Visit to an education supplier that sells robotics kits by catalogue to schools and clubs. They want a small wheeled robot that follows a line on the floor, for teaching and for club contests. They expect to sell 1,500 a year.

Their customers already teach with the Arduino Uno R3, so it must be the controller: 68.6 x 53.3 mm, its standard four 3.2 mm holes, 7 to 12 V supply. The USB socket has to be reachable with the robot complete. Pupils should see how everything is connected, move signal wires by hand and find spare fixing points for their own additions. Repairs are done with ordinary hand tools.

Tracks are flat, smooth and indoors: a black line 15 to 20 mm wide on white, with bends down to 300 mm radius. On straights the robot must hold 1 m/s. At a dead end it has to turn round on the spot, without running forward.

It is stored in a tray, so everything, loose wiring included, stays within 300 mm long, 220 mm wide and 100 mm high. Contest rules cap the mass at 350 g. Pupils will pick it up by whichever end is nearest, and it must not break when they do.

One charge has to last a one-hour lesson at an average draw of 5 W. It recharges overnight from a USB-C phone charger, without being taken apart. A battery fitted the wrong way round, or a shorted wire, must do no harm.

This is a mid-priced kit. Cost matters a good deal, but the customer has had complaints about wheels that slip and won't save money there.

---

**What the track asks for**

I size everything for the full 350 g, a weight of 3.4 N. With the motors and wheels on the axle and the battery ahead of it, I estimate the centre of mass 60 mm ahead of the axle. With front supports 216.5 mm ahead, they carry 3.4 x 60/216.5 = 0.9 N and each drive wheel 1.2 N. The load cases are:
- steady running at 1 m/s
- turning on the spot
- a stalled wheel
- being lifted by the nose

**1. Two driven wheels and two balls**

A steered front wheel would need a servo and 90° of lock to turn the robot on the spot, so two rear wheels drive and steer by their speed difference. The front slides sideways in every turn, so it rests on free balls. A single central ball would need the place of the middle sensors and their plug. Two balls at 58.5 mm each side leave that place free.

Four contacts on a stiff frame would rock. The plate's neck, 32 mm wide, 3 mm thick and 101 mm long, twists at about 2,300 N mm per radian. A 0.5 mm error across the 117 mm between the balls therefore shifts only 0.08 N from one to the other, and each carries about 0.5 N.

**2. Where the sensors look**

Eight reflex sensors at 9.5 mm pitch see a band 66.5 mm wide. The pitch is less than the narrowest line, so the line can't hide between two of them. They sit 210 mm ahead of the axle. A short reach would fit a smaller robot but would notice a bend later.

On a 300 mm bend the axle's middle runs at √(300² − 210²) = 214 mm radius. The wheels run at 129 and 300 mm, both forwards.

The sensors lie within 7 mm of the balls' line, so pitching of the plate hardly changes their height. Two M2 nuts at each end set the bar's underside 6.2 mm above the floor.

**3. Motor and wheel**

The motor is a bought N20 gearmotor, 12 V, 10:1, 1,500 rpm unloaded. On a 38 mm tyre that is π x 0.038 x 25 = 3.0 m/s. The same motor at 30:1 would reach 1.0 m/s unloaded and miss the target under load.

- **Steady running:** with 0.3 friction in the ball sockets the drag is 0.3 N, or 0.15 x 19 = 2.9 mN m a wheel. Rated torque is 5 mN m.
- **Turning on the spot:** the balls resist with 0.3 N at 224 mm, and the tyres' scrub adds about 17 N mm. Together that is about 84 N mm, or 0.49 N at each wheel over the 170.6 mm track. This needs 9 mN m, above the rated torque but well under the stall torque, which is 20 mN m at 12 V and about 17 after 2 V is lost in the motor bridge. Whether the motor bears this for a second or two stays open until its heating is tested.

The wheel hangs on the motor's 3 mm shaft. At 1.2 N and 20 mm overhang the shaft sees 24 N mm, or about 12 MPa at its flat, so I do without a separate axle bearing; wear of the motor's bush is to be tested.

The tyre is silicone, 28 mm wide, moulded on an aluminium hub. A pushed-on rubber ring costs less but can creep round, and slipping wheels are the customer's complaint. Hollowing the hub saves 36 g a wheel.

**4. One cell, raised to 12 V**

Three cells in series would feed the motors directly, but at 44 g each they take 132 g of the 350 and need balanced charging. One 18650 cell with a boost converter supplies 12 V to both the motors and the Uno.

- **Energy:** 3.7 V x 2.5 Ah = 9.2 Wh. At 85% conversion and 5 W that is 1.6 hours.
- **Worst current:** two stalled motors at 0.6 A plus 0.11 A for the logic make 1.31 A, within the converter's 1.5 A.

The holder is polarised: its plus leaf sits 0.3 mm behind shoulders, where only the cell's button reaches it. A protection circuit and an 8 A fuse guard the cell, and a resettable 1.5 A fuse guards the output.

**5. One flat plate, with the wiring in view**

A moulded chassis this long needs a large tool for 1,500 a year. Aluminium sheet would put metal under bare solder joints. Laser-cut acrylic is cheaper but brittle, and after a drop its splinters could cut a pupil. So the plate is milled from 3 mm polycarbonate, which needs no mould and insulates. The corners of its outline and windows are rounded to 1.5 mm, since cracks start at sharp ones.

Lifted by the nose, it is weakest at the wing's root, where a window leaves 27.3 mm of width. The moment is 3.4 x 132.5 = 450 N mm on 41 mm³, or 11 MPa. Polycarbonate yields near 60 MPa.

The Uno stands on 20 mm posts, its USB socket to the rear, with the six power and motor leads tied beneath it. The motor shield plugs on top. The power board stands over the neck on 25 mm posts. Its 21 mm holder hangs underneath, which leaves 4 mm for the ten jumpers; 20 mm posts would be too short for the holder.

The plate's windows save under 5 g. Points at the tail could hurt a hand or an eye, so it ends in a straight edge with clipped corners.

**6. Holding things to polycarbonate**

Polycarbonate can crack under lasting local stress and some adhesives. Each motor lies on the plate under a sprung bracket, whose M2 screws have 5 mm washers and are tightened to only 0.05 N m. Glued caster housings couldn't be changed with hand tools, so each stands in its hole with 0.3 mm play and is held by two M2 screws through ears on its flange, which carries the weight. The wing is 144 mm wide to take the outer ears. The wheel's set screw has a dry nylon patch, since liquid thread lock attacks polycarbonate and ABS.

**Making**
- Plate: milled polycarbonate, all holes in the same clamping.
- Hubs: turned 6061-T6, hollowed on the mill, then drilled and tapped.
- Tyres: silicone pressed round the primed hub in a hot mould.
- Brackets (ABS) and caster housings (PA6): injection moulded, 3,000 of each a year from small tools.
- Motor shield, sensor bar and power board: FR4 boards, etched, placed and soldered.
- Bought: gearmotors, Uno, cell and holder, acetal balls, headers, terminals, jumpers, standoffs and fasteners.

**Assembly and service**
1. Snap the balls into their housings and screw these to the plate from below.
2. Lay the motors, leads already soldered, on the deck. Fit brackets, nuts and screws.
3. Fit the standoffs, the Uno and the shield.
4. Hang the sensor bar and plug in the jumpers.
5. Solder the output leads, the thermistor and then the holder to the power board, since the holder covers the leads' joints. Insert the cell and screw the board down.
6. Connect the leads to the terminals and draw the cable tie.
7. Push the wheels on to their stops and tighten the set screws on the shaft flats.

The shield unplugs and the Uno comes off with four screws. The cell faces the plate, so changing it means undoing the power board's two screws.

**Check against the brief**
- **Size 300 x 220 x 100 mm:** met; 255 x 200 mm, and about 84 mm to the top of the wire loop.
- **Mass 350 g:** met by estimate at 280 to 315 g; to be weighed.
- **1 m/s:** met by calculation. About 2 V lost in the motor bridge still leaves about 2 m/s under load.
- **300 mm bends, 15 to 20 mm line:** met on geometry. The balls' drag asks (0.21 x 216.5/170.6 + 0.1) x 19 = 7 mN m of the outer motor, above its rated 5. Unless a heating test clears this motor, a gearbox near 20:1, with twice the torque at half the speed, has to be worked out. Entry into a bend at speed is to be tested too.
- **Turn on the spot:** met on peak torque, above the rated value; motor heating is to be tested.
- **Wheels that don't slip:** not shown yet. The turn needs a friction of 0.49/1.2 = 0.41; the tyre's grip is to be measured on clean and dusty tracks, and a softer silicone chosen if it falls short.
- **Lifting by either end:** met for a steady lift, at 11 MPa by the nose and less by the tail, where the moment is at most 3.4 x 87 = 296 N mm; jerks and drops are to be tested. The milled polycarbonate plate costs more than a laser-cut acrylic one.
- **One hour at 5 W:** met, 1.6 hours calculated.
- **Overnight USB-C charge:** met; 2.5 Ah at 0.5 A takes 5 hours plus the final taper.
- **Reversed battery, shorted wire:** provided for at the cell and the 12 V output; to be tested. A signal wire in the wrong place can still overload an Uno pin, which stands 40 mA at most, so series resistors have to be worked out.
- **Uno, USB access, hand-moved wires, spare holes:** met on fit; the posts match the Uno's holes, its USB socket faces the open rear, the jumpers unplug and the plate has 18 unused 3.2 mm holes. The Uno's 12 V supply is at its limit, so the converter must be set lower by its tolerance.
- **Repair with hand tools:** met; units are screwed or plugged. The cell holder and the motors' leads are soldered, so motors with leads and the thermal cut-out still to be found, and power boards with holder and leads, are to be sold as spares, which cost more. Each comes with a new cable tie.
- **Price:** not costed; parts and work have to be priced before release. Any saving must spare the wheels, as the customer asks.

Weak spots, of which I accept only the dust:
- Nothing senses motor current. Two stalled motors stay below the fuse, so only the firmware or the slide switch ends a stall. Each then makes about 10 x 0.5 = 5 W of heat and can burn a pupil. A fuse would miss a stall at half power, which draws no more than a turn, so each motor needs a thermal cut-out on its can, chosen by test to open before the can burns skin.
- The balls run dry and will collect dust.

**Hot motors**

Safety in a stall is missed: the model that follows has no cut-outs. A stall test must give their opening temperature and show that turns and bends stay below it. Then a type must be found that fits on the can, and its place in the motor's lead worked out. No robot goes to a school before the motors have their cut-outs.

design.py (build123d, millimetres) builds the pieces and their assembly, and ends with product, the parts list, where each made piece names the folder of its shop programs. Its other words: bodies: what moves as one, the first standing still; joins: how the copies of a body hold; joints: a tree, each at 0 in the pose drawn; flexible: thin and springy; couples: gears, screws, belts and cables; rolls: how it runs on the floor; cables: drawn only; order: each copy with the way it comes from, and how far; show: about six seconds of the product at work; along: threaded on before the wire is fixed; in_place: wound, tied or threaded where it sits; yearly: how many are made in a year; spec: the ratings, loads, sizes and flows of such a product; drives: what moves each axis; unit: two parts of one bought reducer or screw. Part 1 of 2:

FILE: design.py
"""Two-wheel line-following robot: polycarbonate chassis, Uno controller, motor shield, reflex sensor bar, one lithium cell."""

import math

from build123d import *


# The axle lies along x over the origin; the robot drives toward -y, and +x is its left.
UP = (Align.CENTER, Align.CENTER, Align.MIN)
DOWN = (Align.CENTER, Align.CENTER, Align.MAX)
SIDES = (1, -1)
PITCH = 2.54  # of headers and the prototyping field
BOARD_T = 1.6
M3_HOLE = 3.2
M2_HOLE = 2.2
M2_NUT_H = 1.6
M3_NUT_H = 2.4
ROOT_R = 0.4  # inside corners of mouldings

# Gearmotor N20, 12 V, 10:1
MOTOR_W = 12
MOTOR_H = 10
MOTOR_X = 65.2  # front of the gearbox from the centre line
GEARBOX_L = 9
GEAR_PLATE_T = 1
GEAR_PLATE_R = 0.8  # corners
MIDDLE_PLATE_Z = -5  # its front face, on which the output shaft's shoulder runs
MIDDLE_PLATE_T = 0.8
JOURNAL_D = 1.5  # of the output shaft in the middle plate
GEAR_POST_D = 2
GEAR_POSTS = [(-4.3, 3.3), (-4.3, -3.3)]
GEAR_MODULE = 0.25
PINION_TEETH = 8  # on the rotor and on both clusters
WHEEL_TEETH = (16, 20, 16)  # first cluster, second cluster, output: 2 x 2.5 x 2
WHEEL_LEVELS = (-7.9, -6.9, -2.2)
WHEEL_FACE = 0.9
CLUSTER_ANGLES = (51.5, -20)  # of the two gear pins about the shaft
GEAR_PIN_D = 1
RUNNING = 0.04  # play of the motor's shafts and gears
CAN_L = 13.8
CAN_WALL = 0.5
END_CAP_L = 1.2
CAP_KEY = (2, 1.2)  # width and length of the end cap's keys in the can's two flats
ROTOR_D = 7.4
ROTOR_L = 7
ROTOR_MID = -14.7
AIR_GAP = 0.2
COMMUTATOR_D = 2.2
TAG_APART = 8
TAG_L = 2.5
SHAFT_D = 3
SHAFT_PLAY = 0.03  # comes off the shaft
SHAFT_FLAT = 2.5  # over the flat
SHAFT_L = 10
SHAFT_CHAMFER = 0.3
BUSH_D = 4
BUSH_H = 0.8
MOTOR_BACK = GEARBOX_L + CAN_L + END_CAP_L
CLUSTER_R = GEAR_MODULE * (PINION_TEETH + WHEEL_TEETH[0]) / 2
CLUSTERS = [(CLUSTER_R * math.cos(math.radians(a)), CLUSTER_R * math.sin(math.radians(a))) for a in CLUSTER_ANGLES]

# Wheel
TYRE_D = 38
TYRE_W = 28
TYRE_EDGE = 1
HUB_X = 67  # end of the boss from the centre line
HUB_D = 30
HUB_L = 33
BOSS_D = 9  # runs 0.5 above the deck's level
BOSS_L = 4
RIM_BORE = 27
WEB_T = 2.5
HUB_CHAMFER = 0.3
SEAT_L = MOTOR_X + SHAFT_L - SHAFT_CHAMFER - HUB_X  # reamed to a shoulder on which the shaft's tip stops, 1 mm before the boss would meet the bush
CENTRE_HOLE_D = 2.6  # beyond that shoulder; also the pilot for the reamer
FACE_HOLES = 6
FACE_HOLE_D = 3
FACE_HOLE_PCD = 17
FACE_SINK_D = 4
KEY_GROOVES = (10, 24)  # where the grooves that key the tyre begin
KEY_GROOVE_W = 2
KEY_GROOVE_DEPTH = 0.5
SET_SCREW_D = 3
SET_SCREW_L = 3  # it sinks inside the boss
SET_SCREW_AT = 2.3  # from the end of the boss
AXLE_Z = TYRE_D / 2

# Motor bracket
BRACKET_L = 12
BRACKET_WALL = 1.4
BRACKET_PLAY = 0.1  # beside the gearbox and its plates
BRACKET_GAP = 0.15  # under the feet; the screws draw it shut and bow the roof, a leaf spring that presses the motor with about 30 N
ROOF_T = 1.2
ROOF_BEAD = (1.5, 0.4)  # width and height of the bead along the roof's middle, which alone touches the motor
CHANNEL_R = 0.6  # from the roof to the legs
BRACKET_DRAFT = 3  # outside
CHANNEL_DRAFT = 1
BRACKET_EDGE = 1.8
BRACKET_SCREWS = 18.5  # apart
EAR_AT = 3.5  # behind the gearbox's front
EAR_D = 7
EAR_H = 5
NUT_POCKET_AF = 4.1
NUT_SEAT = 2.6  # above the feet
RIB_W = 1  # the ribs drop between the gearbox plates
RIB_H = 0.6
CHANNEL_H = MOTOR_H - BRACKET_GAP + ROOF_BEAD[1]
BRACKET_SCREW_L = 8
WASHER = (5, 0.3)  # ISO 7089 M2, captive on each bracket screw, spreads its load on the polycarbonate

# Chassis plate
PLATE_T = 3
DECK_Z = AXLE_Z - MOTOR_H / 2
PLATE_Z = DECK_Z - PLATE_T
DECK_HALF = 66.5
NECK_HALF = 16
WING_HALF = 72
TAIL_Y = 27
CORNER_R = 1.5  # of the outline and the windows, for a 3 mm cutter
NOSE_Y = -227.5
NOTCH_Y = -214.5
DECK = [(61.5, TAIL_Y), (DECK_HALF, 22), (DECK_HALF, -31), (54.5, -42.5), (54.5, -46.5), (20.5, -73)]
NECK = [(NECK_HALF, -82), (NECK_HALF, -183), (21, -192.5)]
WING = [(WING_HALF, -208), (WING_HALF, -223.5), (68.5, NOSE_Y), (31, NOSE_Y), (19, NOTCH_Y)]
SIDE_WINDOW = [(47.5, -31), (29, -31), (25, -35), (25, -53.5), (28.5, -55), (48.5, -33)]
WING_WINDOW = [(3, -187), (12.5, -199), (11.5, -201)]
DECK_WINDOW = (28, 16)
DECK_WINDOW_Y = -9.5
SLOT = (4, M2_HOLE)
SLOT_X = (51, MOTOR_X - EAR_AT)
SLOT_Y = (BRACKET_SCREWS / 2, 14)
PAIRED_HOLES = [(12, 21), (37, 21.5), (37, -26), (12, -32), (8, -118), (9.5, -208.5)]
SINGLE_HOLES = [(-34, -7), (30, -7)]

# Caster, about the centre of its ball
CASTER_X = 58.5
CASTER_Y = -216.5
CASTER_HOLE = 12.5
CASTER_PLAY = 0.3  # on the tube's diameter
CASTER_SCREWS = 20  # apart
CASTER_EAR_D = 6
CASTER_LEAD = 0.3
CASTER_H = 14
CASTER_WALL = 1
CASTER_DRAFT = 0.15  # on the radius of each wall
FLANGE_D = 15
FLANGE_T = 1.4  # also of the floor
BALL_D = 10
BALL_PLAY = 0.1  # all round
LIP_DROP = 1.55  # the socket's lip below the ball's centre
LIP_T = 0.7

# Controller, in the Uno's own coordinates: x from the USB end, y from the power side
UNO_L = 68.58
UNO_W = 53.34
UNO_NOSE = [(66.04, 0), (66.04, 2.54), (UNO_L, 5.08), (UNO_L, 37.85), (66.04, 40.39), (66.04, 51.82), (64.52, UNO_W)]
UNO_HOLES = [(13.97, 2.54), (15.24, 50.8), (66.04, 7.62), (66.04, 35.56)]  # Arduino Uno hole pattern
UNO_CORNER = (-23.8, 15)  # its origin on the chassis
UNO_STANDOFF = 20
UNO_Z = DECK_Z + UNO_STANDOFF
POWER_ROW, DIGITAL_ROW = 2.54, 50.8  # Arduino Uno R3 header rows
LAST_PIN, D8_PIN, VIN_PIN = 63.5, 41.66, 45.72
UNO_SOCKETS = [(LAST_PIN, DIGITAL_ROW, 8), (D8_PIN, DIGITAL_ROW, 10), (LAST_PIN, POWER_ROW, 6), (VIN_PIN, POWER_ROW, 8)]  # front pin, row, ways
USB_B = (16.2, 12, 10.8)
USB_B_AT = (1.8, 38.1)
JACK = (13.6, 9, 10.8)
JACK_AT = (4.8, 7.6)
UNO_CHIPS = [((42.5, 27), (7, 7, 1.2)), ((16.5, 31), (10, 4, 1.6)), ((25, 17.5), (4, 5, 1.6)), ((6.5, 17.5), (3.5, 6.5, 1.7)), ((23.5, 2.5), (4.5, 2.7, 2.2))]
UNO_CRYSTALS = [((17, 38.5), 0), ((53, 29), 90)]
UNO_CANS = [(16.5, 9.5), (24, 9.5)]
UNO_RESET = (5.5, 49.3)
UNO_ICSP = (64.9, 27.9)

# Headers and jumper plugs, 2.54 mm pitch with 0.64 mm square pins
PIN = 0.64
PIN_GRIP = PIN - 0.02  # between a socket's contact leaves
STRIP_W = 2.5
SOCKET_H = 8.5
SOCKET_DEPTH = 6.4
STACK_PIN_L = 10.5
HEADER_OUT = 6
HEADER_TAIL = 3
PIN_HOLE = 1
PLUG_L = 14

# Motor shield, in the controller's coordinates
SHIELD_REAR = 9
SHIELD_CLIP = 2
SHIELD_Z = UNO_Z + SOCKET_H - SOCKET_DEPTH + STACK_PIN_L
SHIELD_TOP = SHIELD_Z + BOARD_T
SHIELD_HOLES = UNO_HOLES[1:3]
SHIELD_SOCKETS = [(LAST_PIN, DIGITAL_ROW, 8), (D8_PIN, DIGITAL_ROW, 8), (LAST_PIN, POWER_ROW, 6), (VIN_PIN, POWER_ROW, 6)]
FIELD_ROWS = {3: (19, 24), 4: (19, 24), **{r: (19, 26) for r in (5, 6, 7)}, **{r: (20, 26) for r in range(8, 15)}, 15: (19, 25), 16: (15, 25), 17: (15, 25), 18: (15, 25)}  # row: first and last column
FIELD_GAPS = [(22, 17), (22, 18)]  # left free for the PWM track
TERMINAL_PITCH = 3.5
TERMINAL = (7, 2 * TERMINAL_PITCH, 9)
TERMINAL_HOLE = 1.2
TERMINAL_ENTRY_Z = 2.7
TERMINALS = [(13.3, 10.75), (13.3, 24.5), (13.3, 31.5)]  # supply, motor A, motor B
SPARE_PADS = [(20, 10.75, 2), (19, 28, 4)]  # solder pads beside the terminals: middle, ways

# Sensor bar, about the middle of its screws, sensors on top
BAR_L = 75
BAR_W = 13
BAR_EDGE = 3.3  # header edge beyond the screws
BAR_SCREWS = 69.8  # apart
BAR_Y = -216.7
BAR_STEP = 5  # from its holes in the wing to the spare ones before and behind them
BAR_Z = PLATE_Z - 2 * M2_NUT_H
BAR_SPARE_HOLES = [(-20.4, 0), (-15.4, 0)]
BAR_PINS = 11
BAR_HEADER = (4.2, -0.65)
SENSORS = 8
SENSOR_PITCH = 9.5
SENSOR_Y = -6.8

# Power board, about its middle, and the cell under it
POWER_Y = -106
POWER_L = 78
POWER_W = 22
POWER_SCREWS = 85  # apart
POWER_LUG_D = 8
POWER_STANDOFF = 25
POWER_Z = DECK_Z + POWER_STANDOFF
OUTPUT_PADS = [(-7.8, 35.4), (-4.7, 35.4)]  # plus, minus; their joints lie in a well of the holder
WIRE_HOLE = 1.1
HOLDER = (21, 77, 21)
HOLDER_WALL = 1.5
HOLDER_NOTCH = (56, 26, 7.5)  # length at the rim, length at its floor, depth
HOLDER_MOUTH = 17.7  # the lips that keep the cell in
HOLDER_PINS = 72  # apart
HOLDER_PIN_HOLE = 1.8
CONTACT_W = 6
CONTACT_T = 0.4
CONTACT_GAP = 63.2  # between the free leaves: the cell presses each back 0.9 (9 N)
CONTACT_RECESS = 0.3  # of the free plus leaf behind its shoulders, so that only the cell's button reaches it and a reversed cell makes no contact
SHOULDER_T = 1.2
SHOULDER_SLOT = 8  # for the leaf and the button
CELL_FLOAT = 0.5  # to the shoulders at the minus end: less than the plus leaf is pressed, so that no knock lifts it
WELL_X = 3.4  # from here to the wall the floor is open behind the shoulders
FLOOR_WINDOW = (3.1, 46)  # along each side wall
CELL_D = 18.4  # IEC 18650
CELL_L = 65
BUTTON = (6.6, 1.2)  # diameter and height of the plus pole
CELL_PLAY = 0.2
CELL_AXIS = HOLDER_WALL + CELL_PLAY + CELL_D / 2
PLUS_SHOULDER = CONTACT_GAP / 2 - CONTACT_RECESS  # the minus leaf holds the cell against it
CELL_END = PLUS_SHOULDER + BUTTON[1] - CELL_L
THERMISTOR_AT = (7.5, -21.6)  # between its two holes
THERMISTOR_PITCH = 1.8
THERMISTOR_HOLE = 0.7
THERMISTOR_WIRE = 0.4
THERMISTOR_D = 2.4
THERMISTOR_REACH = 12  # along the cell, away from the charger
THERMISTOR_PRESS = 0.3  # its leads spring the bead against the cell

# Standoffs and wires
STANDOFF_AF = 5.5
STANDOFF_STUD = 6
JUMPER_D = 1.4
RIBBON_PITCH = 1.45
LEAD_D = 1.3
POWER_LEAD_D = 1.5
BUNDLE = (-3, 5, DECK_Z + 7)  # where the tie gathers the six leads under the controller
BUNDLE_D = 4.4
TIE = (2.5, 1)  # width and thickness of the strap
TIE_HEAD = (5, 4.7, 3.6)


def on_uno(x, y):
    """A point of the controller or the shield, on the chassis."""
    return UNO_CORNER[0] + y, UNO_CORNER[1] - x


def in_row(front, row, ways):
    """The pins of a header, from the front one back."""
    return [(front - k * PITCH, row) for k in range(ways)]


def spaced(middle, count, pitch):
    return [middle + (k - (count - 1) / 2) * pitch for k in range(count)]


def both_sides(points):
    return [(side * x, y) for side in SIDES for x, y in points]


def symmetric(half):
    """A whole outline, anticlockwise, from its left half listed rear to front."""
    return [(-x, y) for x, y in half] + half[::-1]


UNO_POSTS = [on_uno(*hole) for hole in UNO_HOLES]
POWER_POSTS = [(0, y) for y in spaced(POWER_Y, 2, POWER_SCREWS)]
BRACKET_POSTS = both_sides([(MOTOR_X - EAR_AT, y) for y in spaced(0, 2, BRACKET_SCREWS)])
BAR_POSTS = both_sides([(BAR_SCREWS / 2, BAR_Y)])
CASTER_POSTS = both_sides([(x, CASTER_Y) for x in spaced(CASTER_X, 2, CASTER_SCREWS)])
SMALL_HOLES = BRACKET_POSTS + BAR_POSTS + CASTER_POSTS  # round M2 holes for the brackets, the sensor bar and the caster housings
SLOTS = [at for at in both_sides([(x, side * y) for x in SLOT_X for y in SLOT_Y for side in SIDES]) if at not in BRACKET_POSTS]
PLATE_HOLES = both_sides(PAIRED_HOLES + [(BAR_SCREWS / 2, y) for y in spaced(BAR_Y, 2, 2 * BAR_STEP)]) + SINGLE_HOLES + UNO_POSTS + POWER_POSTS
FIELD = [(c * PITCH, r * PITCH) for r, (first, last) in FIELD_ROWS.items() for c in range(first, last + 1) if (c, r) not in FIELD_GAPS]
SHIELD_OUTLINE = [(SHIELD_REAR, SHIELD_CLIP), (SHIELD_REAR + SHIELD_CLIP, 0), *UNO_NOSE[:5], (UNO_NOSE[0][0], UNO_W), (SHIELD_REAR + SHIELD_CLIP, UNO_W), (SHIELD_REAR, UNO_W - SHIELD_CLIP)]
TERMINAL_PINS = [(x, v) for x, y in TERMINALS for v in spaced(y, 2, TERMINAL_PITCH)]
SPARE_PINS = [(x, v) for x, y, ways in SPARE_PADS for v in spaced(y, ways, PITCH)]
BAR_INNER_ROW = [(x, BAR_HEADER[1]) for x in spaced(BAR_HEADER[0], BAR_PINS, PITCH)]
BAR_OUTER_ROW = [(x, y + PITCH) for x, y in BAR_INNER_ROW[:SENSORS]]
BAR_HOLES = both_sides([(BAR_SCREWS / 2, 0)]) + BAR_SPARE_HOLES
THERMISTOR_PINS = [(x, THERMISTOR_AT[1]) for x in spaced(THERMISTOR_AT[0], 2, THERMISTOR_PITCH)]


# Made pieces

def make_chassis_plate():
    with BuildPart() as plate:
        with BuildSketch() as outline:
            Polygon(*symmetric(DECK + NECK + WING), align=None)
            fillet(outline.vertices(), CORNER_R)
        extrude(amount=PLATE_T)
        with BuildSketch() as wing_window:
            Polygon(*symmetric(WING_WINDOW), align=None)
            fillet(wing_window.vertices(), CORNER_R)
        extrude(amount=PLATE_T, mode=Mode.SUBTRACT)
        with BuildSketch() as side_windows:
            Polygon(*SIDE_WINDOW, align=None)
            fillet(side_windows.vertices(), CORNER_R)
            mirror(about=Plane.YZ)
        extrude(amount=PLATE_T, mode=Mode.SUBTRACT)
        with BuildSketch() as window:
            with Locations((0, DECK_WINDOW_Y)):
                Rectangle(*DECK_WINDOW)
            fillet(window.vertices(), CORNER_R)
        extrude(amount=PLATE_T, mode=Mode.SUBTRACT)
        with BuildSketch():
            with Locations(*SLOTS):
                SlotOverall(*SLOT)
        extrude(amount=PLATE_T, mode=Mode.SUBTRACT)
        with Locations(*PLATE_HOLES):
            Hole(M3_HOLE / 2)
        with Locations(*SMALL_HOLES):
            Hole(M2_HOLE / 2)
        with Locations(*both_sides([(CASTER_X, CASTER_Y)])):
            Hole(CASTER_HOLE / 2)
    return plate.part


def make_wheel_hub():
    """Axis along z from the end of the boss; the set screw enters from +y."""
    with BuildPart() as hub:
        with BuildSketch(Plane.XZ) as section:
            Polygon((0, 0), (BOSS_D / 2, 0), (BOSS_D / 2, BOSS_L), (HUB_D / 2, BOSS_L), (HUB_D / 2, HUB_L), (0, HUB_L), align=None)
            corners = section.vertices().group_by(Axis.X)
            chamfer(corners[-1] + corners[1].sort_by(Axis.Y)[:1], HUB_CHAMFER)
            with Locations(*[(HUB_D / 2, z) for z in KEY_GROOVES]):
                Rectangle(KEY_GROOVE_DEPTH, KEY_GROOVE_W, align=(Align.MAX, Align.MIN), mode=Mode.SUBTRACT)
        revolve(axis=Axis.Z)
        with BuildSketch(Plane.XY.offset(BOSS_L)):
            Circle(RIM_BORE / 2)
            Circle(BOSS_D / 2, mode=Mode.SUBTRACT)
        extrude(amount=HUB_L - BOSS_L - WEB_T, mode=Mode.SUBTRACT)
        with Locations(Plane.YX):  # seat for the 3 mm D shaft of an N20 gearmotor
            CounterSinkHole(SHAFT_D / 2, SHAFT_D / 2 + HUB_CHAMFER, SEAT_L, counter_sink_angle=90)
        with Locations((0, 0, SEAT_L)):  # the shoulder, at the angle of the shaft's chamfer
            Cone(SHAFT_D / 2, CENTRE_HOLE_D / 2, (SHAFT_D - CENTRE_HOLE_D) / 2, align=UP, mode=Mode.SUBTRACT)
        with Locations((0, 0, HUB_L)):
            CounterSinkHole(CENTRE_HOLE_D / 2, FACE_SINK_D / 2, HUB_L - SEAT_L, counter_sink_angle=90)
            with PolarLocations(FACE_HOLE_PCD / 2, FACE_HOLES):
                CounterSinkHole(FACE_HOLE_D / 2, FACE_SINK_D / 2, WEB_T, counter_sink_angle=90)
        with Locations(Location((0, 0, SET_SCREW_AT), (-90, 0, 0))):
            Cylinder(SET_SCREW_D / 2, BOSS_D, align=UP, mode=Mode.SUBTRACT)
    return hub.part


def make_tyre():
    """In the hub's coordinates."""
    with BuildPart() as tyre:
        with BuildSketch(Plane.XZ) as section:
            with Locations((HUB_D / 2, BOSS_L + HUB_CHAMFER)):
                Rectangle((TYRE_D - HUB_D) / 2, TYRE_W, align=Align.MIN)
            fillet(section.vertices().group_by(Axis.X)[-1], TYRE_EDGE)
            with Locations(*[(HUB_D / 2, z) for z in KEY_GROOVES]):
                Rectangle(KEY_GROOVE_DEPTH, KEY_GROOVE_W, align=(Align.MAX, Align.MIN))
        revolve(axis=Axis.Z)
    return tyre.part


def make_motor_bracket():
    """Its feet are on z = 0; x runs along the motor's shaft from the gearbox's front."""
    inner = MOTOR_W / 2 + BRACKET_PLAY
    height = CHANNEL_H + ROOF_T
    foot = inner + BRACKET_WALL + math.tan(math.radians(BRACKET_DRAFT)) * CHANNEL_H
    mouth = inner + math.tan(math.radians(CHANNEL_DRAFT)) * CHANNEL_H
    screws = [(-EAR_AT, y) for y in spaced(0, 2, BRACKET_SCREWS)]
    with BuildPart() as bracket:
        with BuildSketch():
            with Locations((-BRACKET_L / 2, 0)):
                Rectangle(BRACKET_L, 2 * foot)
        extrude(amount=height, taper=BRACKET_DRAFT)
        fillet(bracket.edges().filter_by(Axis.X).group_by(Axis.Z)[-1], BRACKET_EDGE)
        with BuildSketch():
            with Locations((-EAR_AT, 0)):
                SlotCenterToCenter(BRACKET_SCREWS, EAR_D, rotation=90)
        extrude(amount=EAR_H, taper=BRACKET_DRAFT)
        fillet(bracket.edges().filter_by(Axis.X).filter_by_position(Axis.Z, EAR_H - 0.01, EAR_H + 0.01), ROOT_R)
        with BuildSketch(Plane.YZ) as channel:  # takes the 12 x 10 mm section of an N20 gearmotor
            Trapezoid(2 * mouth, CHANNEL_H, 90 - CHANNEL_DRAFT, align=(Align.CENTER, Align.MIN))
            fillet(channel.vertices().group_by(Axis.Y)[-1], CHANNEL_R)
            with Locations((0, CHANNEL_H)):
                Trapezoid(ROOF_BEAD[0] + 2 * ROOF_BEAD[1] * math.sqrt(3), ROOF_BEAD[1], 30, rotation=180, align=(Align.CENTER, Align.MIN), mode=Mode.SUBTRACT)
        extrude(amount=-BRACKET_L, mode=Mode.SUBTRACT)
        with BuildSketch(Plane.XY.offset(CHANNEL_H)):
            ribs = GEARBOX_L - 2 * (GEAR_PLATE_T + BRACKET_PLAY) - RIB_W
            with Locations((-GEARBOX_L / 2, 0)), GridLocations(ribs, 2 * inner, 2, 2):
                Rectangle(RIB_W, 2 * RIB_H)
        extrude(amount=-MOTOR_H / 4, taper=CHANNEL_DRAFT)
        with BuildSketch(Plane.XY.offset(NUT_SEAT)):
            with Locations(*screws):
                RegularPolygon(NUT_POCKET_AF / 2, 6, major_radius=False)
        extrude(amount=height, taper=-CHANNEL_DRAFT / 2, mode=Mode.SUBTRACT)
        with Locations(*screws):
            Hole(M2_HOLE / 2)
    return bracket.part


def make_caster_housing():
    """A cup that stands through the wing, a flange with two screw ears under it and a socket whose lip keeps the ball. The ball bears at its crown, in a dimple of the floor."""
    ball = BALL_D / 2 + BALL_PLAY
    tube = (CASTER_HOLE - CASTER_PLAY) / 2
    seat = PLATE_Z - BALL_D / 2
    under, mouth = seat - FLANGE_T, tube - CASTER_DRAFT
    lip, dimple = (math.sqrt(ball**2 - LIP_DROP**2), -LIP_DROP), (math.sqrt(ball**2 - under**2), under)
    armpit, gutter, ceiling = (ball + CASTER_WALL, under), (mouth - CASTER_WALL, seat), (ball - CASTER_DRAFT / 2, under)
    with BuildPart() as housing:
        with BuildSketch(Plane.XZ) as section:
            with BuildLine():
                Polyline(lip, (lip[0] + LIP_T, -LIP_DROP), (armpit[0] - CASTER_DRAFT, 0), armpit, (FLANGE_D / 2, under), (FLANGE_D / 2, seat), (tube, seat),
                         (mouth, CASTER_H - CASTER_LEAD), (mouth - CASTER_LEAD, CASTER_H), (mouth - 0.8 * CASTER_WALL, CASTER_H), gutter, (0, seat), (0, ball))
                RadiusArc((0, ball), dimple, ball)
                Polyline(dimple, ceiling, (ball, 0))
                RadiusArc((ball, 0), lip, ball)
            make_face()
            fillet([section.vertices().sort_by_distance(corner)[0] for corner in (armpit, gutter, ceiling)], ROOT_R)
        revolve(axis=Axis.Z)
        with BuildSketch(Plane.XY.offset(under)):  # the flange's ears
            SlotCenterToCenter(CASTER_SCREWS, CASTER_EAR_D)
            Circle((FLANGE_D - CASTER_WALL) / 2, mode=Mode.SUBTRACT)
        extrude(amount=FLANGE_T)
        with GridLocations(CASTER_SCREWS, 0, 2, 1):
            Hole(M2_HOLE / 2)
    return housing.part


def make_motor_shield():
    with BuildPart() as board:
        with BuildSketch():
            Polygon(*SHIELD_OUTLINE, align=None)
        extrude(amount=BOARD_T)
        with Locations(*SHIELD_HOLES):
            Hole(M3_HOLE / 2)
        with Locations(*[pin for socket in SHIELD_SOCKETS for pin in in_row(*socket)], *FIELD, *SPARE_PINS):
            Hole(PIN_HOLE / 2)
        with Locations(*TERMINAL_PINS):
            Hole(TERMINAL_HOLE / 2)
    return board.part


def make_sensor_bar():
    with BuildPart() as board:
        with Locations((0, BAR_EDGE - BAR_W / 2)):
            Box(BAR_L, BAR_W, BOARD_T, align=UP)
        with Locations(*BAR_HOLES):
            Hole(M2_HOLE / 2)
        with Locations(*BAR_INNER_ROW, *BAR_OUTER_ROW):
            Hole(PIN_HOLE / 2)
    return board.part


def make_power_board():
    with BuildPart() as board:
        with BuildSketch() as outline:
            Rectangle(POWER_W, POWER_L)
            SlotCenterToCenter(POWER_SCREWS, POWER_LUG_D, rotation=90)
            fillet([v for v in outline.vertices() if math.isclose(abs(v.Y), POWER_L / 2)], 1)
        extrude(amount=BOARD_T)
        with GridLocations(0, POWER_SCREWS, 1, 2):
            Hole(M3_HOLE / 2)
        with GridLocations(0, HOLDER_PINS, 1, 2):
            Hole(HOLDER_PIN_HOLE / 2)
        with Locations(*OUTPUT_PADS):
            Hole(WIRE_HOLE / 2)
        with Locations(*THERMISTOR_PINS):
            Hole(THERMISTOR_HOLE / 2)
    return board.part


# Gearmotor: the gearbox's front lies on z = 0 and the shaft points to +z

def pitch_radius(teeth):
    return GEAR_MODULE * teeth / 2 - RUNNING / 2


def can_section(inset=0):
    with BuildSketch() as section:
        Circle(MOTOR_W / 2 - inset)
        Rectangle(MOTOR_W, MOTOR_H - 2 * inset, mode=Mode.INTERSECT)
    return section.sketch


def make_gearbox_frame():
    with BuildPart() as frame:
        with BuildSketch(Plane.XY.offset(-GEAR_PLATE_T), Plane.XY.offset(-GEARBOX_L)):
            RectangleRounded(MOTOR_W, MOTOR_H, GEAR_PLATE_R)
        extrude(amount=GEAR_PLATE_T)
        with Locations(*GEAR_POSTS):
            Cylinder(GEAR_POST_D / 2, GEARBOX_L, align=DOWN)
        with Locations(*CLUSTERS):
            Cylinder(GEAR_PIN_D / 2, GEARBOX_L, align=DOWN)
        Cylinder(BUSH_D / 2, BUSH_H, align=UP)  # bush of the output shaft
        Hole(SHAFT_D / 2 + RUNNING / 4)
        with BuildSketch(Plane.XY.offset(MIDDLE_PLATE_Z)):  # the middle plate, on the posts' side, is the shaft's second bearing
            RectangleRounded(MOTOR_W / 2, MOTOR_H, GEAR_PLATE_R, align=(Align.MAX, Align.CENTER))
            Circle(SHAFT_D / 2)
            Circle(JOURNAL_D / 2 + RUNNING / 4, mode=Mode.SUBTRACT)
        extrude(amount=-MIDDLE_PLATE_T)
    return frame.part


def make_gear_cluster(stage):
    """A wheel with the pinion for the next stage, turning on a fixed pin."""
    with BuildPart() as cluster:
        with Locations((0, 0, WHEEL_LEVELS[stage])):
            Cylinder(pitch_radius(WHEEL_TEETH[stage]), WHEEL_FACE, align=UP)
        with Locations((0, 0, -GEARBOX_L / 2)):
            Cylinder(pitch_radius(PINION_TEETH) * 0.7, GEARBOX_L - 2 * (GEAR_PLATE_T + RUNNING))
        with Locations((0, 0, WHEEL_LEVELS[stage] + WHEEL_FACE)):
            Cylinder(pitch_radius(PINION_TEETH), WHEEL_LEVELS[stage + 1] - WHEEL_LEVELS[stage], align=UP)
        Hole((GEAR_PIN_D + RUNNING) / 2)
    return cluster.part


def make_first_gear():
    return make_gear_cluster(0)


def make_second_gear():
    return make_gear_cluster(1)


def make_output_shaft():
    """It runs in the front and middle plates, shut in between them by its gear and its shoulder."""
    with BuildPart() as shaft:
        with Locations((0, 0, MIDDLE_PLATE_Z + RUNNING)):
            Cylinder((SHAFT_D - SHAFT_PLAY) / 2, SHAFT_L - MIDDLE_PLATE_Z - RUNNING, align=UP)
            Cylinder((JOURNAL_D - SHAFT_PLAY) / 2, MIDDLE_PLATE_T + RUNNING, align=DOWN)
        with Locations((0, 0, WHEEL_LEVELS[2])):
            Cylinder(pitch_radius(WHEEL_TEETH[2]), -WHEEL_LEVELS[2] - GEAR_PLATE_T - RUNNING, align=UP)
        chamfer(shaft.edges().sort_by(Axis.Z)[-1], SHAFT_CHAMFER)
        with Locations((0, SHAFT_FLAT - SHAFT_D / 2, BUSH_H + 0.2)):
            Box(SHAFT_D, SHAFT_D, SHAFT_L, align=(Align.CENTER, Align.MIN, Align.MIN), mode=Mode.SUBTRACT)
    return shaft.part


def make_motor_can():
    with BuildPart() as can:
        with BuildSketch(Plane.XY.offset(-GEARBOX_L)):
            add(can_section())
        extrude(amount=-CAN_L)
        with BuildSketch(Plane.XY.offset(-GEARBOX_L - CAN_WALL)):
            add(can_section(CAN_WALL))
        extrude(amount=-CAN_L, mode=Mode.SUBTRACT)
        with Locations((0, 0, -GEARBOX_L)):
            Cylinder(SHAFT_D / 2, 1.5, align=DOWN)  # front bush of the rotor
        with Locations(*[(x, y, ROTOR_MID) for x in spaced(0, 2, 4) for y in spaced(0, 2, MOTOR_H)]):
            Box(0.8, CAN_WALL, 5, mode=Mode.SUBTRACT)  # dimples that locate the magnets
        with Locations((0, 0, END_CAP_L - MOTOR_BACK)):
            Box(CAP_KEY[0], MOTOR_H, CAP_KEY[1], align=UP, mode=Mode.SUBTRACT)
        Hole((GEAR_PIN_D + RUNNING) / 2)
    return can.part


def make_motor_magnet():
    with BuildPart() as magnet:
        with BuildSketch(Plane.XY.offset(ROTOR_MID)):
            Circle(MOTOR_W / 2 - CAN_WALL)
            Circle(ROTOR_D / 2 + AIR_GAP, mode=Mode.SUBTRACT)
            Rectangle(MOTOR_W, 0.9 * ROTOR_D, align=(Align.MIN, Align.CENTER), mode=Mode.INTERSECT)
        extrude(amount=ROTOR_L / 2 + 0.5, both=True)
    return magnet.part


def make_motor_rotor():
    with BuildPart() as rotor:
        with BuildSketch(Plane.XY.offset(ROTOR_MID)):  # three poles
            Circle(ROTOR_D / 2)
            with PolarLocations(0.45 * ROTOR_D, 3):
                Rectangle(0.3 * ROTOR_D, 1, mode=Mode.SUBTRACT)
        extrude(amount=ROTOR_L / 2, both=True)
        with Locations((0, 0, ROTOR_MID)), PolarLocations(0.25 * ROTOR_D, 3, start_angle=60):
            Box(1.8, 2.6, ROTOR_L + 1)  # windings
        with Locations((0, 0, -MOTOR_BACK)):
            Cylinder(GEAR_PIN_D / 2, MOTOR_BACK + WHEEL_LEVELS[0], align=UP)
        with Locations((0, 0, END_CAP_L - MOTOR_BACK + RUNNING)):
            Cylinder(COMMUTATOR_D / 2, 3, align=UP)
        with Locations((0, 0, WHEEL_LEVELS[0])):
            Cylinder(pitch_radius(PINION_TEETH), WHEEL_FACE, align=UP)
    return rotor.part


def make_motor_end_cap():
    with BuildPart() as cap:
        with BuildSketch(Plane.XY.offset(-MOTOR_BACK)):
            add(can_section())
        extrude(amount=END_CAP_L)
        with Locations((0, 0, END_CAP_L - MOTOR_BACK)), GridLocations(0, MOTOR_H - CAN_WALL, 1, 2):
            Box(CAP_KEY[0], CAN_WALL, CAP_KEY[1], align=UP)
        with Locations((0, 0, -MOTOR_BACK)):
            Cylinder(2.5, 1, align=DOWN)  # boss of the rear bush
        Hole((GEAR_PIN_D + RUNNING) / 2)
        with Locations(*[(x, 0) for x in spaced(0, 2, TAG_APART)]):
            Box(0.4, 1.6, 3 * MOTOR_BACK, mode=Mode.SUBTRACT)
    return cap.part


def make_motor_brush():
    """A solder tag with the leaf that lies on the commutator."""
    leaf, tag = COMMUTATOR_D / 2 + RUNNING / 2, TAG_APART / 2
    with BuildPart() as brush:
        with Locations((tag, 0, -MOTOR_BACK - TAG_L)):
            Box(0.4, 1.6, TAG_L + END_CAP_L + 2, align=UP)
        with BuildSketch(Plane.XY.offset(END_CAP_L - MOTOR_BACK + 1)):
            Polygon((-1, leaf), (tag - 0.2, leaf), (tag - 0.2, 0), (tag + 0.2, 0), (tag + 0.2, leaf + 0.2), (-1, leaf + 0.2), align=None)
        extrude(amount=1)
    return brush.part


def make_caster_ball():
    with BuildPart() as ball:
        Sphere(BALL_D / 2)
    return ball.part


# Controller

def socket_strip(ways):
    """A female header along x, about its middle."""
    with BuildPart() as strip:
        Box(ways * PITCH, STRIP_W, SOCKET_H, align=UP)
        with Locations((0, 0, SOCKET_H)), GridLocations(PITCH, 0, ways, 1):
            Box(PIN_GRIP, PIN_GRIP, SOCKET_DEPTH, align=DOWN, mode=Mode.SUBTRACT)
        with BuildSketch(Plane.XY.offset(SOCKET_H)):
            with GridLocations(PITCH, 0, ways, 1):
                Rectangle(2.5 * PIN, 2.5 * PIN)
        extrude(amount=-PIN, taper=45, mode=Mode.SUBTRACT)  # leads the pin in
    return strip.part


def socket_middle(front, row, ways):
    return front - (ways - 1) * PITCH / 2, row


def make_controller():
    with BuildPart() as board:
        with BuildSketch():
            Polygon((0, 0), *UNO_NOSE, (0, UNO_W), align=None)
        extrude(amount=BOARD_T)
        with Locations(*UNO_HOLES):
            Hole(M3_HOLE / 2)
    return board.part


def make_controller_sockets():
    strips = [(socket_middle(*socket), socket_strip(socket[2])) for socket in UNO_SOCKETS]
    with BuildPart() as sockets:
        for middle, strip in strips:
            with Locations((*middle, BOARD_T)):
                add(strip)
    return sockets.part


def make_controller_chips():
    """The microcontroller, serial chip, amplifier, regulator and diode, the barrel jack and the programming header."""
    length, width, height = JACK
    barrel = Location((JACK_AT[0] - length / 2, JACK_AT[1], BOARD_T + height - width / 2), (0, 90, 0))
    with BuildPart() as chips:
        for at, size in UNO_CHIPS:
            with Locations((*at, BOARD_T)):
                Box(*size, align=UP)
        with Locations((*UNO_ICSP, BOARD_T)):
            Box(2 * PITCH, 3 * PITCH, PITCH, align=UP)
            with GridLocations(PITCH, PITCH, 2, 3):
                Box(PIN, PIN, PITCH + HEADER_OUT, align=UP)
        with Locations((*JACK_AT, BOARD_T)):
            Box(length, width, height - width / 2, align=UP)
            with Locations((1.75 - length / 2, 0)):
                Box(3.5, width, height, align=UP)
        with Locations(barrel):  # socket for a 5.5 x 2.1 mm plug
            Cylinder(width / 2 - 0.3, length, align=UP)
            Cylinder(3.15, 9, align=UP, mode=Mode.SUBTRACT)
            with Locations((0, 0, 1)):
                Cylinder(1, 9, align=UP)
    return chips.part


def make_controller_cans():
    """The USB socket, two crystals, two capacitors and the reset button."""
    length, width, height = USB_B
    with BuildPart() as cans:
        with Locations((*USB_B_AT, BOARD_T)):
            Box(length, width, height, align=UP)
        with BuildSketch(Plane.YZ.offset(USB_B_AT[0] - length / 2)) as mouth:  # USB 2.0 type B
            with Locations((USB_B_AT[1], BOARD_T + height / 2)):
                Rectangle(8.45, 7.8)
                chamfer(mouth.vertices().group_by(Axis.Y)[-1], 1.5)
                Rectangle(5.6, 3.2, mode=Mode.SUBTRACT)
        extrude(amount=9, mode=Mode.SUBTRACT)
        with BuildSketch(Plane.XY.offset(BOARD_T)):
            for at, angle in UNO_CRYSTALS:
                with Locations(at):
                    SlotOverall(10.5, 4, rotation=angle)
        extrude(amount=3.6)
        with Locations(*[(*at, BOARD_T) for at in UNO_CANS]):
            Cylinder(3.15, 5.4, align=UP)
        with Locations((*UNO_RESET, BOARD_T)):
            Box(6, 6, 2.5, align=UP)
            Cylinder(1.6, 3.8, align=UP)
    return cans.part


# Headers, terminals and plugs

def make_long_header():
    return socket_strip(8)


def make_short_header():
    return socket_strip(6)


def make_stacking_pin():
    with BuildPart() as pin:
        Box(PIN, PIN, STACK_PIN_L, align=DOWN)
    return pin.part


def make_terminal_clamp():
    height = TERMINAL[2]
    with BuildPart() as clamp:
        with Locations((0, 0, -3.2)):
            Cylinder(0.45, 4.2, align=UP)  # solder pin
        with Locations((0, 0, 1)):
            Box(2.6, 2.6, 3.6, align=UP)  # cage
            Cylinder(1.25, height - 2.5, align=UP)  # screw
        with Locations((0, 0, height - 1.5)):
            Box(3, 0.5, 0.7, align=DOWN, mode=Mode.SUBTRACT)
        with Locations((-0.8, 0, TERMINAL_ENTRY_Z)):
            Box(2, 1.8, 1.8, mode=Mode.SUBTRACT)
    return clamp.part


def make_terminal_block():
    """Wires enter from -x."""
    depth, width, height = TERMINAL
    with BuildPart() as block:
        with BuildSketch(Plane.XZ):
            Rectangle(depth, height, align=(Align.CENTER, Align.MIN))
            Polygon((-depth / 2, 5), (-2.2, height), (-depth / 2, height), align=None, mode=Mode.SUBTRACT)
            Polygon((depth / 2, 5), (depth / 2, height), (2.2, height), align=None, mode=Mode.SUBTRACT)
        extrude(amount=width / 2, both=True)
        with GridLocations(0, TERMINAL_PITCH, 1, 2):
            Cylinder(0.45, 1, align=UP, mode=Mode.SUBTRACT)
            with Locations((0, 0, 1)):
                Cylinder(1.3, height, align=UP, mode=Mode.SUBTRACT)
            with Locations((1.3, 0, 1)):
                Box(depth, 2.6, 3.6, align=(Align.MAX, Align.CENTER, Align.MIN), mode=Mode.SUBTRACT)
    return block.part


def make_sensor_header():
    with BuildPart() as bar:
        with GridLocations(PITCH, 0, BAR_PINS, 1):
            Box(PITCH, STRIP_W, PITCH, align=UP)
            Box(PIN, PIN, PITCH, align=UP, mode=Mode.SUBTRACT)
    return bar.part


def make_sensor_pin():
    with BuildPart() as pin:
        with Locations((0, 0, -HEADER_TAIL)):
            Box(PIN, PIN, HEADER_TAIL + PITCH + HEADER_OUT, align=UP)
    return pin.part


def jumper_housing():
    with BuildPart() as housing:
        Box(STRIP_W, STRIP_W, PLUG_L, align=UP)
        chamfer(housing.edges().filter_by(Axis.Z), 0.15)
        with Locations((0, 0, PLUG_L)):
            Box(1.6, 1.6, 2, align=DOWN, mode=Mode.SUBTRACT)  # the wire's way to its crimp
        with Locations((0, -STRIP_W / 2, 8)):
            Box(1.2, 0.6, 3, mode=Mode.SUBTRACT)  # window of the contact's latch
    return housing.part


def make_jumper_socket():
    housing = jumper_housing()
    with BuildPart() as socket:
        add(housing)
        Box(PIN_GRIP, PIN_GRIP, SOCKET_DEPTH, align=UP, mode=Mode.SUBTRACT)
    return socket.part


def make_jumper_plug():
    housing = jumper_housing()
    with BuildPart() as plug:
        add(housing)
        Box(PIN, PIN, HEADER_OUT, align=DOWN)
    return plug.part


# Cell and holder: the holder's base lies on z = 0 and the cell along y

def make_cell_holder():
    width, length, height = HOLDER
    rim, floor, depth = HOLDER_NOTCH
    room, inside, shoulder = length - 2 * HOLDER_WALL, width / 2 - HOLDER_WALL, (width - SHOULDER_SLOT) / 2
    with BuildPart() as holder:
        Box(width, length, height, align=UP)
        fillet(holder.edges().filter_by(Axis.Z), 0.6)
        with BuildSketch(Plane.XZ):
            with Locations((0, CELL_AXIS)):
                Circle(CELL_D / 2 + CELL_PLAY)
                Rectangle(HOLDER_MOUTH, height, align=(Align.CENTER, Align.MIN))
            with Locations((0, HOLDER_WALL)):
                Rectangle(CONTACT_W + 1, height, align=(Align.CENTER, Align.MIN))
        extrude(amount=room / 2, both=True, mode=Mode.SUBTRACT)
        with Locations((0, PLUS_SHOULDER + SHOULDER_T / 2), (0, CELL_END - CELL_FLOAT - SHOULDER_T / 2)), GridLocations(SHOULDER_SLOT + shoulder, 0, 2, 1):
            Box(shoulder, SHOULDER_T, height - HOLDER_WALL, align=UP)
        with BuildSketch():  # wells behind the shoulders and windows beside the cell
            for near, far in ((PLUS_SHOULDER + SHOULDER_T, room / 2), (-room / 2, CELL_END - CELL_FLOAT - SHOULDER_T)):
                with Locations((inside, near)):
                    Rectangle(inside - WELL_X, far - near, align=(Align.MAX, Align.MIN))
            with Locations((inside, 0)):
                Rectangle(*FLOOR_WINDOW, align=(Align.MAX, Align.CENTER))
            mirror(about=Plane.YZ)
        extrude(amount=CELL_AXIS, mode=Mode.SUBTRACT)
        with BuildSketch(Plane.YZ):  # room for fingers
            Polygon((-rim / 2, height), (-floor / 2, height - depth), (floor / 2, height - depth), (rim / 2, height), align=None)
        extrude(amount=width, both=True, mode=Mode.SUBTRACT)
        with GridLocations(0, HOLDER_PINS, 1, 2):
            Box(1.5, CONTACT_T, HOLDER_WALL, align=UP, mode=Mode.SUBTRACT)
    return holder.part


def make_cell_contact():
    """A leaf spring with a solder pin, drawn free: the cell pushes it back."""
    root, tip, top = HOLDER_PINS / 2, (CONTACT_GAP + CONTACT_T) / 2, HOLDER[2] - 3
    with BuildPart() as contact:
        with BuildSketch(Plane.YZ):
            with BuildLine():
                FilletPolyline((root, HOLDER_WALL), (root, top), (root - 2, top), (tip, CELL_AXIS + 2), (tip, CELL_AXIS - 2), (tip + 1, CELL_AXIS - 4), radius=0.7)
                offset(amount=CONTACT_T / 2, side=Side.BOTH)
            make_face()
            with Locations((root, HOLDER_WALL)):
                Rectangle(1, 1, align=(Align.CENTER, Align.MAX), mode=Mode.SUBTRACT)
        extrude(amount=CONTACT_W / 2, both=True)
        with Locations((0, root, HOLDER_WALL)):
            Box(1.5, CONTACT_T, HOLDER_WALL + HEADER_TAIL, align=DOWN)
    return contact.part


def make_cell():
    with BuildPart() as cell:
        Cylinder(CELL_D / 2, CELL_L - BUTTON[1], align=UP)
        chamfer(cell.edges().filter_by(GeomType.CIRCLE), 0.4)
        Cylinder(BUTTON[0] / 2, CELL_L, align=UP)
    return cell.part


def make_cell_thermistor():
    """In the power board's coordinates: its leads hang through a window of the holder, and its bead lies on the cell."""
    x, y = THERMISTOR_AT
    bead = Vector(x, y + THERMISTOR_REACH, math.sqrt(((CELL_D + THERMISTOR_D) / 2 - THERMISTOR_PRESS) ** 2 - x**2) - CELL_AXIS)
    with BuildPart() as thermistor:
        with Locations(bead):
            Sphere(THERMISTOR_D / 2)
        for pin in THERMISTOR_PINS:
            with BuildLine() as lead:
                FilletPolyline((*pin, BOARD_T + 1), (*pin, -HOLDER_WALL), bead + Vector((pin[0] - x) / 2, 0, 0), radius=0.8)
            with BuildSketch(Plane.XY.offset(BOARD_T + 1)):
                with Locations(pin):
                    Circle(THERMISTOR_WIRE / 2)
            sweep(path=lead.line)
    return thermistor.part


def make_cable_tie():
    """Drawn closed round a bundle along y, its tail cut flush."""
    r, (width, thick) = BUNDLE_D / 2, TIE
    with BuildPart() as tie:
        with BuildSketch(Plane.XZ):
            Circle(r + thick)
            Rectangle(r + thick, r + thick, align=Align.MIN)
            Circle(r, mode=Mode.SUBTRACT)
            Rectangle(r, r, align=Align.MIN, mode=Mode.SUBTRACT)
        extrude(amount=width / 2, both=True)
        with Locations((r + thick / 2, 0, r)):
            Box(*TIE_HEAD, align=UP)
            Box(2 * thick, width + 0.6, TIE_HEAD[2], align=UP, mode=Mode.SUBTRACT)  # the slot for the tail
            Box(thick, width, TIE_HEAD[2], align=UP)
    return tie.part


# Fasteners

def pan_screw(d, length, head_d, head_h):
    with BuildPart() as screw:
        Cylinder(head_d / 2, head_h, align=UP)
        fillet(screw.edges().sort_by(Axis.Z)[-1], 0.55 * head_h)
        Cylinder(d / 2, length, align=DOWN)
        chamfer(screw.edges().sort_by(Axis.Z)[0], 0.12 * d)
        with Locations((0, 0, head_h)), PolarLocations(0, 2, angular_range=180):
            Box(0.55 * head_d, 0.22 * d, 0.55 * head_h, align=DOWN, mode=Mode.SUBTRACT)  # cross recess
    return screw.part


def hexagon(across_flats, height):
    """A hexagon with turned corners, flats across y."""
    with BuildPart() as blank:
        Cylinder(0.58 * across_flats, height, align=UP)
        chamfer(blank.edges().filter_by(GeomType.CIRCLE), 0.07 * across_flats)
        with BuildSketch():
            RegularPolygon(across_flats / 2, 6, major_radius=False)
        extrude(amount=height, mode=Mode.INTERSECT)
    return blank.part


def hexagon_nut(d, across_flats, height):
    blank = hexagon(across_flats, height)
    with BuildPart() as nut:
        add(blank)
        Hole(d / 2)
    return nut.part


def standoff(length):
    blank = hexagon(STANDOFF_AF, length)
    with BuildPart() as post:
        add(blank, rotation=(0, 0, 90))
        with Locations((0, 0, length)):
            Hole(1.5, STANDOFF_STUD)
        Cylinder(1.5, STANDOFF_STUD, align=DOWN)
        chamfer(post.edges().sort_by(Axis.Z)[0], 0.3)
    return post.part


def make_controller_standoff():
    return standoff(UNO_STANDOFF)


def make_power_standoff():
    return standoff(POWER_STANDOFF)


def make_standoff_nut():
    return hexagon_nut(3, 5.5, M3_NUT_H)


def make_small_nut():
    return hexagon_nut(2, 4, M2_NUT_H)


def make_controller_screw():
    return pan_screw(3, 6, 4.5, 2)  # a small head clears the Uno's digital header


def make_power_screw():
    return pan_screw(3, 6, 5.6, 2.4)


def make_bracket_screw():
    """Its captive washer bears on z = 0."""
    blank = pan_screw(2, BRACKET_SCREW_L, 4, 1.6)
    with BuildPart() as screw:
        Cylinder(WASHER[0] / 2, WASHER[1], align=UP)
        with Locations((0, 0, WASHER[1])):
            add(blank)
    return screw.part


def make_sensor_screw():
    return pan_screw(2, 16, 4, 1.6)


def make_caster_screw():
    return pan_screw(2, 8, 4, 1.6)


def make_set_screw():
    with BuildPart() as screw:
        Cylinder(SET_SCREW_D / 2, SET_SCREW_L, align=DOWN)
        chamfer(screw.edges().sort_by(Axis.Z)[0], 0.35)
        with BuildSketch():
            RegularPolygon(0.75, 6, major_radius=False)
        extrude(amount=-2, mode=Mode.SUBTRACT)
    return screw.part


# Places

MOTORS = [Plane((side * MOTOR_X, 0, AXLE_Z), x_dir=(0, side, 0), z_dir=(side, 0, 0)).location for side in SIDES]
SHAFTS = [motor * Rot(0, 0, -90 * side) for motor, side in zip(MOTORS, SIDES)]  # flats toward the rear
WHEELS = [shaft * Pos(0, 0, HUB_X - MOTOR_X) for shaft in SHAFTS]
BRACKETS = [Location((side * MOTOR_X, 0, DECK_Z + BRACKET_GAP), (0, 0, 90 - 90 * side)) for side in SIDES]
CASTERS = [(side * CASTER_X, CASTER_Y, BALL_D / 2) for side in SIDES]
UNO = Location((*UNO_CORNER, UNO_Z), (0, 0, -90))
SHIELD = Location((*UNO_CORNER, SHIELD_Z), (0, 0, -90))
HEADERS = [SHIELD * Pos(*socket_middle(*socket), BOARD_T) for socket in SHIELD_SOCKETS]
TERMINAL_PLACES = [SHIELD * Pos(*at, BOARD_T) for at in TERMINALS]
BAR = Location((0, BAR_Y, BAR_Z), (180, 0, 0))
BAR_HEADER_Y = BAR_Y - BAR_HEADER[1]
POWER = Location((0, POWER_Y, POWER_Z))
HOLDER_PLACE = POWER * Rot(0, 180, 0)
TURNED_OVER = (180, 0, 0)
OPPOSITE = (Rot(0, 0, 0), Rot(0, 0, 180))
STACKING_PINS = [SHIELD * Pos(*pin, BOARD_T) for socket in SHIELD_SOCKETS for pin in in_row(*socket)]
LONG_PINS = 16

# Jumpers from the robot's right to its left: sensors 8 to 1, then 5 V and ground; the emitter pin between them stays open.
JUMPER_COLOURS = ["#151515", "#f2f2f2", "#c9c3c6", "#5b2a8c", "#1c45b5", "#14903c", "#f5d312", "#f57c14", "#d41a1a", "#6e2f1c"]
DIGITAL = in_row(*SHIELD_SOCKETS[0]) + in_row(*SHIELD_SOCKETS[1])  # D0 to D13, ground, reference
SUPPLY_PINS = in_row(*SHIELD_SOCKETS[3])  # Vin, ground, ground, 5 V, 3.3 V, reset
JUMPER_STARTS = [(x, BAR_HEADER_Y, BAR_Z + PITCH) for x, _ in BAR_INNER_ROW[:SENSORS] + BAR_INNER_ROW[SENSORS + 1:]]

JUMPER_ENDS = [(*on_uno(*pin), SHIELD_TOP + SOCKET_H) for pin in [DIGITAL[n] for n in (10, 9, 8, 7, 6, 5, 4, 2)] + [SUPPLY_PINS[3], SUPPLY_PINS[2]]]
JUMPER_HEADERS = ["Long header-2"] * 3 + ["Long header-1"] * 5 + ["Short header-2"] * 2
RIBBON_Z = DECK_Z + 1.2
RISE_Y = -56.5
LOOP_Z = 81
TWIST_Y = -5.5
BEHIND_Y = UNO_CORNER[1] + 1.8


def jumper_way(k):
    """Up from the sensor header, along the neck under the cell, up before the controller and over into the shield."""
    across = k - (len(JUMPER_COLOURS) - 1) / 2
    flat, side = across * RIBBON_PITCH, math.copysign(1, across)
    (x0, y0, z0), (x1, y1, z1) = JUMPER_STARTS[k], JUMPER_ENDS[k]
    way = [((x0, y0, z0 + PLUG_L - 2), (0, 0, 1)), ((x0, y0, z0 + PLUG_L + 1), (0, 0, 1)), ((0.6 * x0 + 0.4 * flat, y0 + 8, 32.5), (-0.1, 1, 0)),
           ((flat + 1, -192, 25), (0, 1, -0.5)), ((flat + 0.5, -172, 18), (0, 1, -0.2)), ((flat + 3.2 * side, POWER_POSTS[0][1], RIBBON_Z), (0, 1, 0)),
           ((flat, -115, RIBBON_Z), (0, 1, 0)), ((flat - 10.6, -66, RIBBON_Z), (0, 1, 0)), ((flat - 10.4, RISE_Y, 25), (0, 0, 1)), ((flat - 8.5, RISE_Y, 44), (0.1, 0, 1))]
    if k < SENSORS:
        way += [((flat - 5, RISE_Y + 1.5, 64), (0.25, 0.2, 1)), ((12.5 + 0.6 * flat, -44 - 0.9 * flat, LOOP_Z + 0.45 * flat), (0.8, 0.6, 0))]
    else:
        way += [((flat - 9.5, RISE_Y - 2.2, 57), (-0.2, -0.05, 1)), ((flat - 18, RISE_Y + 2, 73), (-0.6, 0.6, 0.6)), ((flat - 24.5, -36, LOOP_Z - 3 - 1.2 * (k - SENSORS)), (-0.15, 1, 0))]
    return way + [((x1, y1, z1 + PLUG_L + 1), (0, 0, -1)), ((x1, y1, z1 + PLUG_L - 2), (0, 0, -1))]


def into_terminal(n):
    """The last stretch of a lead, into clamp n of the shield's terminals."""
    x, y = on_uno(*TERMINAL_PINS[n])
    z = SHIELD_TOP + TERMINAL_ENTRY_Z
    return [((x, y + 4.5, z), (0, -1, 0)), ((x, y - 0.2, z), (0, -1, 0))]


def through_tie(n):
    """The nth of the six places in the bundle."""
    (x, y, z), r, angle = BUNDLE, (BUNDLE_D - POWER_LEAD_D) / 2, math.radians(60 * n)
    return [((x + r * math.cos(angle), v, z + r * math.sin(angle)), (0, 1, 0)) for v in spaced(y, 2, TIE[0])]


def motor_way(side, pole):
    """From a solder tag, twisted with its mate along the deck, through the tie and up behind the controller."""
    tag, red = MOTOR_X - MOTOR_BACK - TAG_L, pole > 0
    way = [((side * tag, pole * TAG_APART / 2, AXLE_Z), (-side, 0, 0))]
    for k in range(5):
        turn = k * math.pi / 2
        c, s = pole * math.cos(turn), pole * math.sin(turn)
        way.append(((side * (26 - 3.5 * k), TWIST_Y + 0.75 * c, DECK_Z + 2.5 + 0.75 * s), (-side, -0.33 * s, 0.33 * c)))
    if side > 0:
        x = -5.8 + 0.8 * pole
        way += through_tie(5 if red else 4) + [((x, BEHIND_Y + 2, 30), (0, 0, 1)), ((x, BEHIND_Y + 2, SHIELD_TOP - 1), (0, 0, 1)),
                                               ((0.5, BEHIND_Y - 1 - pole, SHIELD_TOP + 6.5 - pole), (1, -0.35, 0))]
        return way + into_terminal(4 if red else 5)
    x = 0.7 - 1.7 * pole
    way += [((-4.5 - 0.5 * pole, TWIST_Y + 2.2 + 0.7 * pole, BUNDLE[2] - 0.8 + 0.6 * pole), (1, 0.9, 0.4))] + through_tie(1 if red else 0)
    return way + [((x, BEHIND_Y, 31), (0, 0, 1)), ((x, BEHIND_Y - 0.5, SHIELD_TOP - 5), (0, -0.15, 1))] + into_terminal(2 if red else 3)


def supply_way(k):
    """From the power board's pads over its rear screw, down to the deck, under the controller, through the tie and up."""
    x, y = OUTPUT_PADS[k][0], POWER_Y + OUTPUT_PADS[k][1]
    top, down, lane = POWER_Z + BOARD_T, 8.5 - 2 * k, -8.2 - 1.7 * k
    way = [((x, y, top), (0, 0, 1)), ((0.5 * k, y + 3 - 1.5 * k, top + 8.5 - 2.5 * k), (1, 0.6, 0)), ((down, -61.5, top), (0, 0.1, -1)),
           ((down - 1, -60, 26), (0, 0.1, -1)), ((down - 4, -49, DECK_Z + 2), (-0.2, 1, 0)), ((lane + 3.5, -8, BUNDLE[2] + 4), (0, 1, 0))]
    return way + through_tie(2 + k) + [((lane, BEHIND_Y, 32), (-0.1, 0, 1)), ((lane - 0.5, BEHIND_Y + 1.5, SHIELD_TOP - 3), (-0.1, 0, 1))] + into_terminal(1 - k)


def cable(d, colour, way):
    return {"d": d, "finish": f"{colour} plastic", "through": [["chassis", list(point), list(direction)] for point, direction in way]}


if __name__ == "__main__":
    hub, tyre, set_screw, bracket = make_wheel_hub(), make_tyre(), make_set_screw(), make_motor_bracket()
    frame, can, magnet, end_cap, brush = make_gearbox_frame(), make_motor_can(), make_motor_magnet(), make_motor_end_cap(), make_motor_brush()
    rotor, first_gear, second_gear, shaft = make_motor_rotor(), make_first_gear(), make_second_gear(), make_output_shaft()
    housing, ball, small_nut, standoff_nut = make_caster_housing(), make_caster_ball(), make_small_nut(), make_standoff_nut()
    bracket_screw, sensor_screw, controller_screw, power_screw = make_bracket_screw(), make_sensor_screw(), make_controller_screw(), make_power_screw()
    caster_screw = make_caster_screw()
    controller_standoff, power_standoff = make_controller_standoff(), make_power_standoff()
    long_header, short_header, stacking_pin, sensor_pin = make_long_header(), make_short_header(), make_stacking_pin(), make_sensor_pin()
    terminal, clamp, socket, plug, contact = make_terminal_block(), make_terminal_clamp(), make_jumper_socket(), make_jumper_plug(), make_cell_contact()
    assembly = Compound(children=[
        Location((0, 0, PLATE_Z)) * make_chassis_plate(),  # Chassis plate-1
        *[Location(at) * housing for at in CASTERS],  # Caster housing
        *[Location(at) * ball for at in CASTERS],  # Caster ball
        *[Location((*at, PLATE_Z - FLANGE_T), TURNED_OVER) * caster_screw for at in CASTER_POSTS],  # Caster screw
        *[Location((*at, DECK_Z)) * small_nut for at in CASTER_POSTS],  # Caster nut
        *[place * frame for place in MOTORS],  # Gearbox frame
        *[place * can for place in MOTORS],  # Motor can
        *[place * turn * magnet for place in MOTORS for turn in OPPOSITE],  # Motor magnet
        *[place * end_cap for place in MOTORS],  # Motor end cap
        *[place * turn * brush for place in MOTORS for turn in OPPOSITE],  # Motor brush
        *[place * rotor for place in MOTORS],  # Motor rotor
        *[place * Pos(CLUSTERS[0]) * first_gear for place in MOTORS],  # First gear
        *[place * Pos(CLUSTERS[1]) * second_gear for place in MOTORS],  # Second gear
        *[place * shaft for place in SHAFTS],  # Output shaft
        *[place * bracket for place in BRACKETS],  # Motor bracket
        *[Location((*at, DECK_Z + BRACKET_GAP + NUT_SEAT)) * small_nut for at in BRACKET_POSTS],  # Bracket nut
        *[Location((*at, PLATE_Z), TURNED_OVER) * bracket_screw for at in BRACKET_POSTS],  # Bracket screw
        *[place * hub for place in WHEELS],  # Wheel hub
        *[place * tyre for place in WHEELS],  # Tyre
        *[place * Location((0, SHAFT_FLAT - SHAFT_D / 2 + SET_SCREW_L, SET_SCREW_AT), (-90, 0, 0)) * set_screw for place in WHEELS],  # Set screw, thread lock
        *[Location((*at, DECK_Z)) * controller_standoff for at in UNO_POSTS],  # Controller standoff
        *[Location((*at, DECK_Z)) * power_standoff for at in POWER_POSTS],  # Power standoff
        *[Location((*at, PLATE_Z - M3_NUT_H)) * standoff_nut for at in UNO_POSTS + POWER_POSTS],  # Standoff nut
        UNO * make_controller(),  # Controller-1
        UNO * make_controller_sockets(),  # Controller sockets-1
        UNO * make_controller_chips(),  # Controller chips-1
        UNO * make_controller_cans(),  # Controller cans-1
        *[Location((*at, UNO_Z + BOARD_T)) * controller_screw for at in UNO_POSTS],  # Controller screw
        SHIELD * make_motor_shield(),  # Motor shield-1
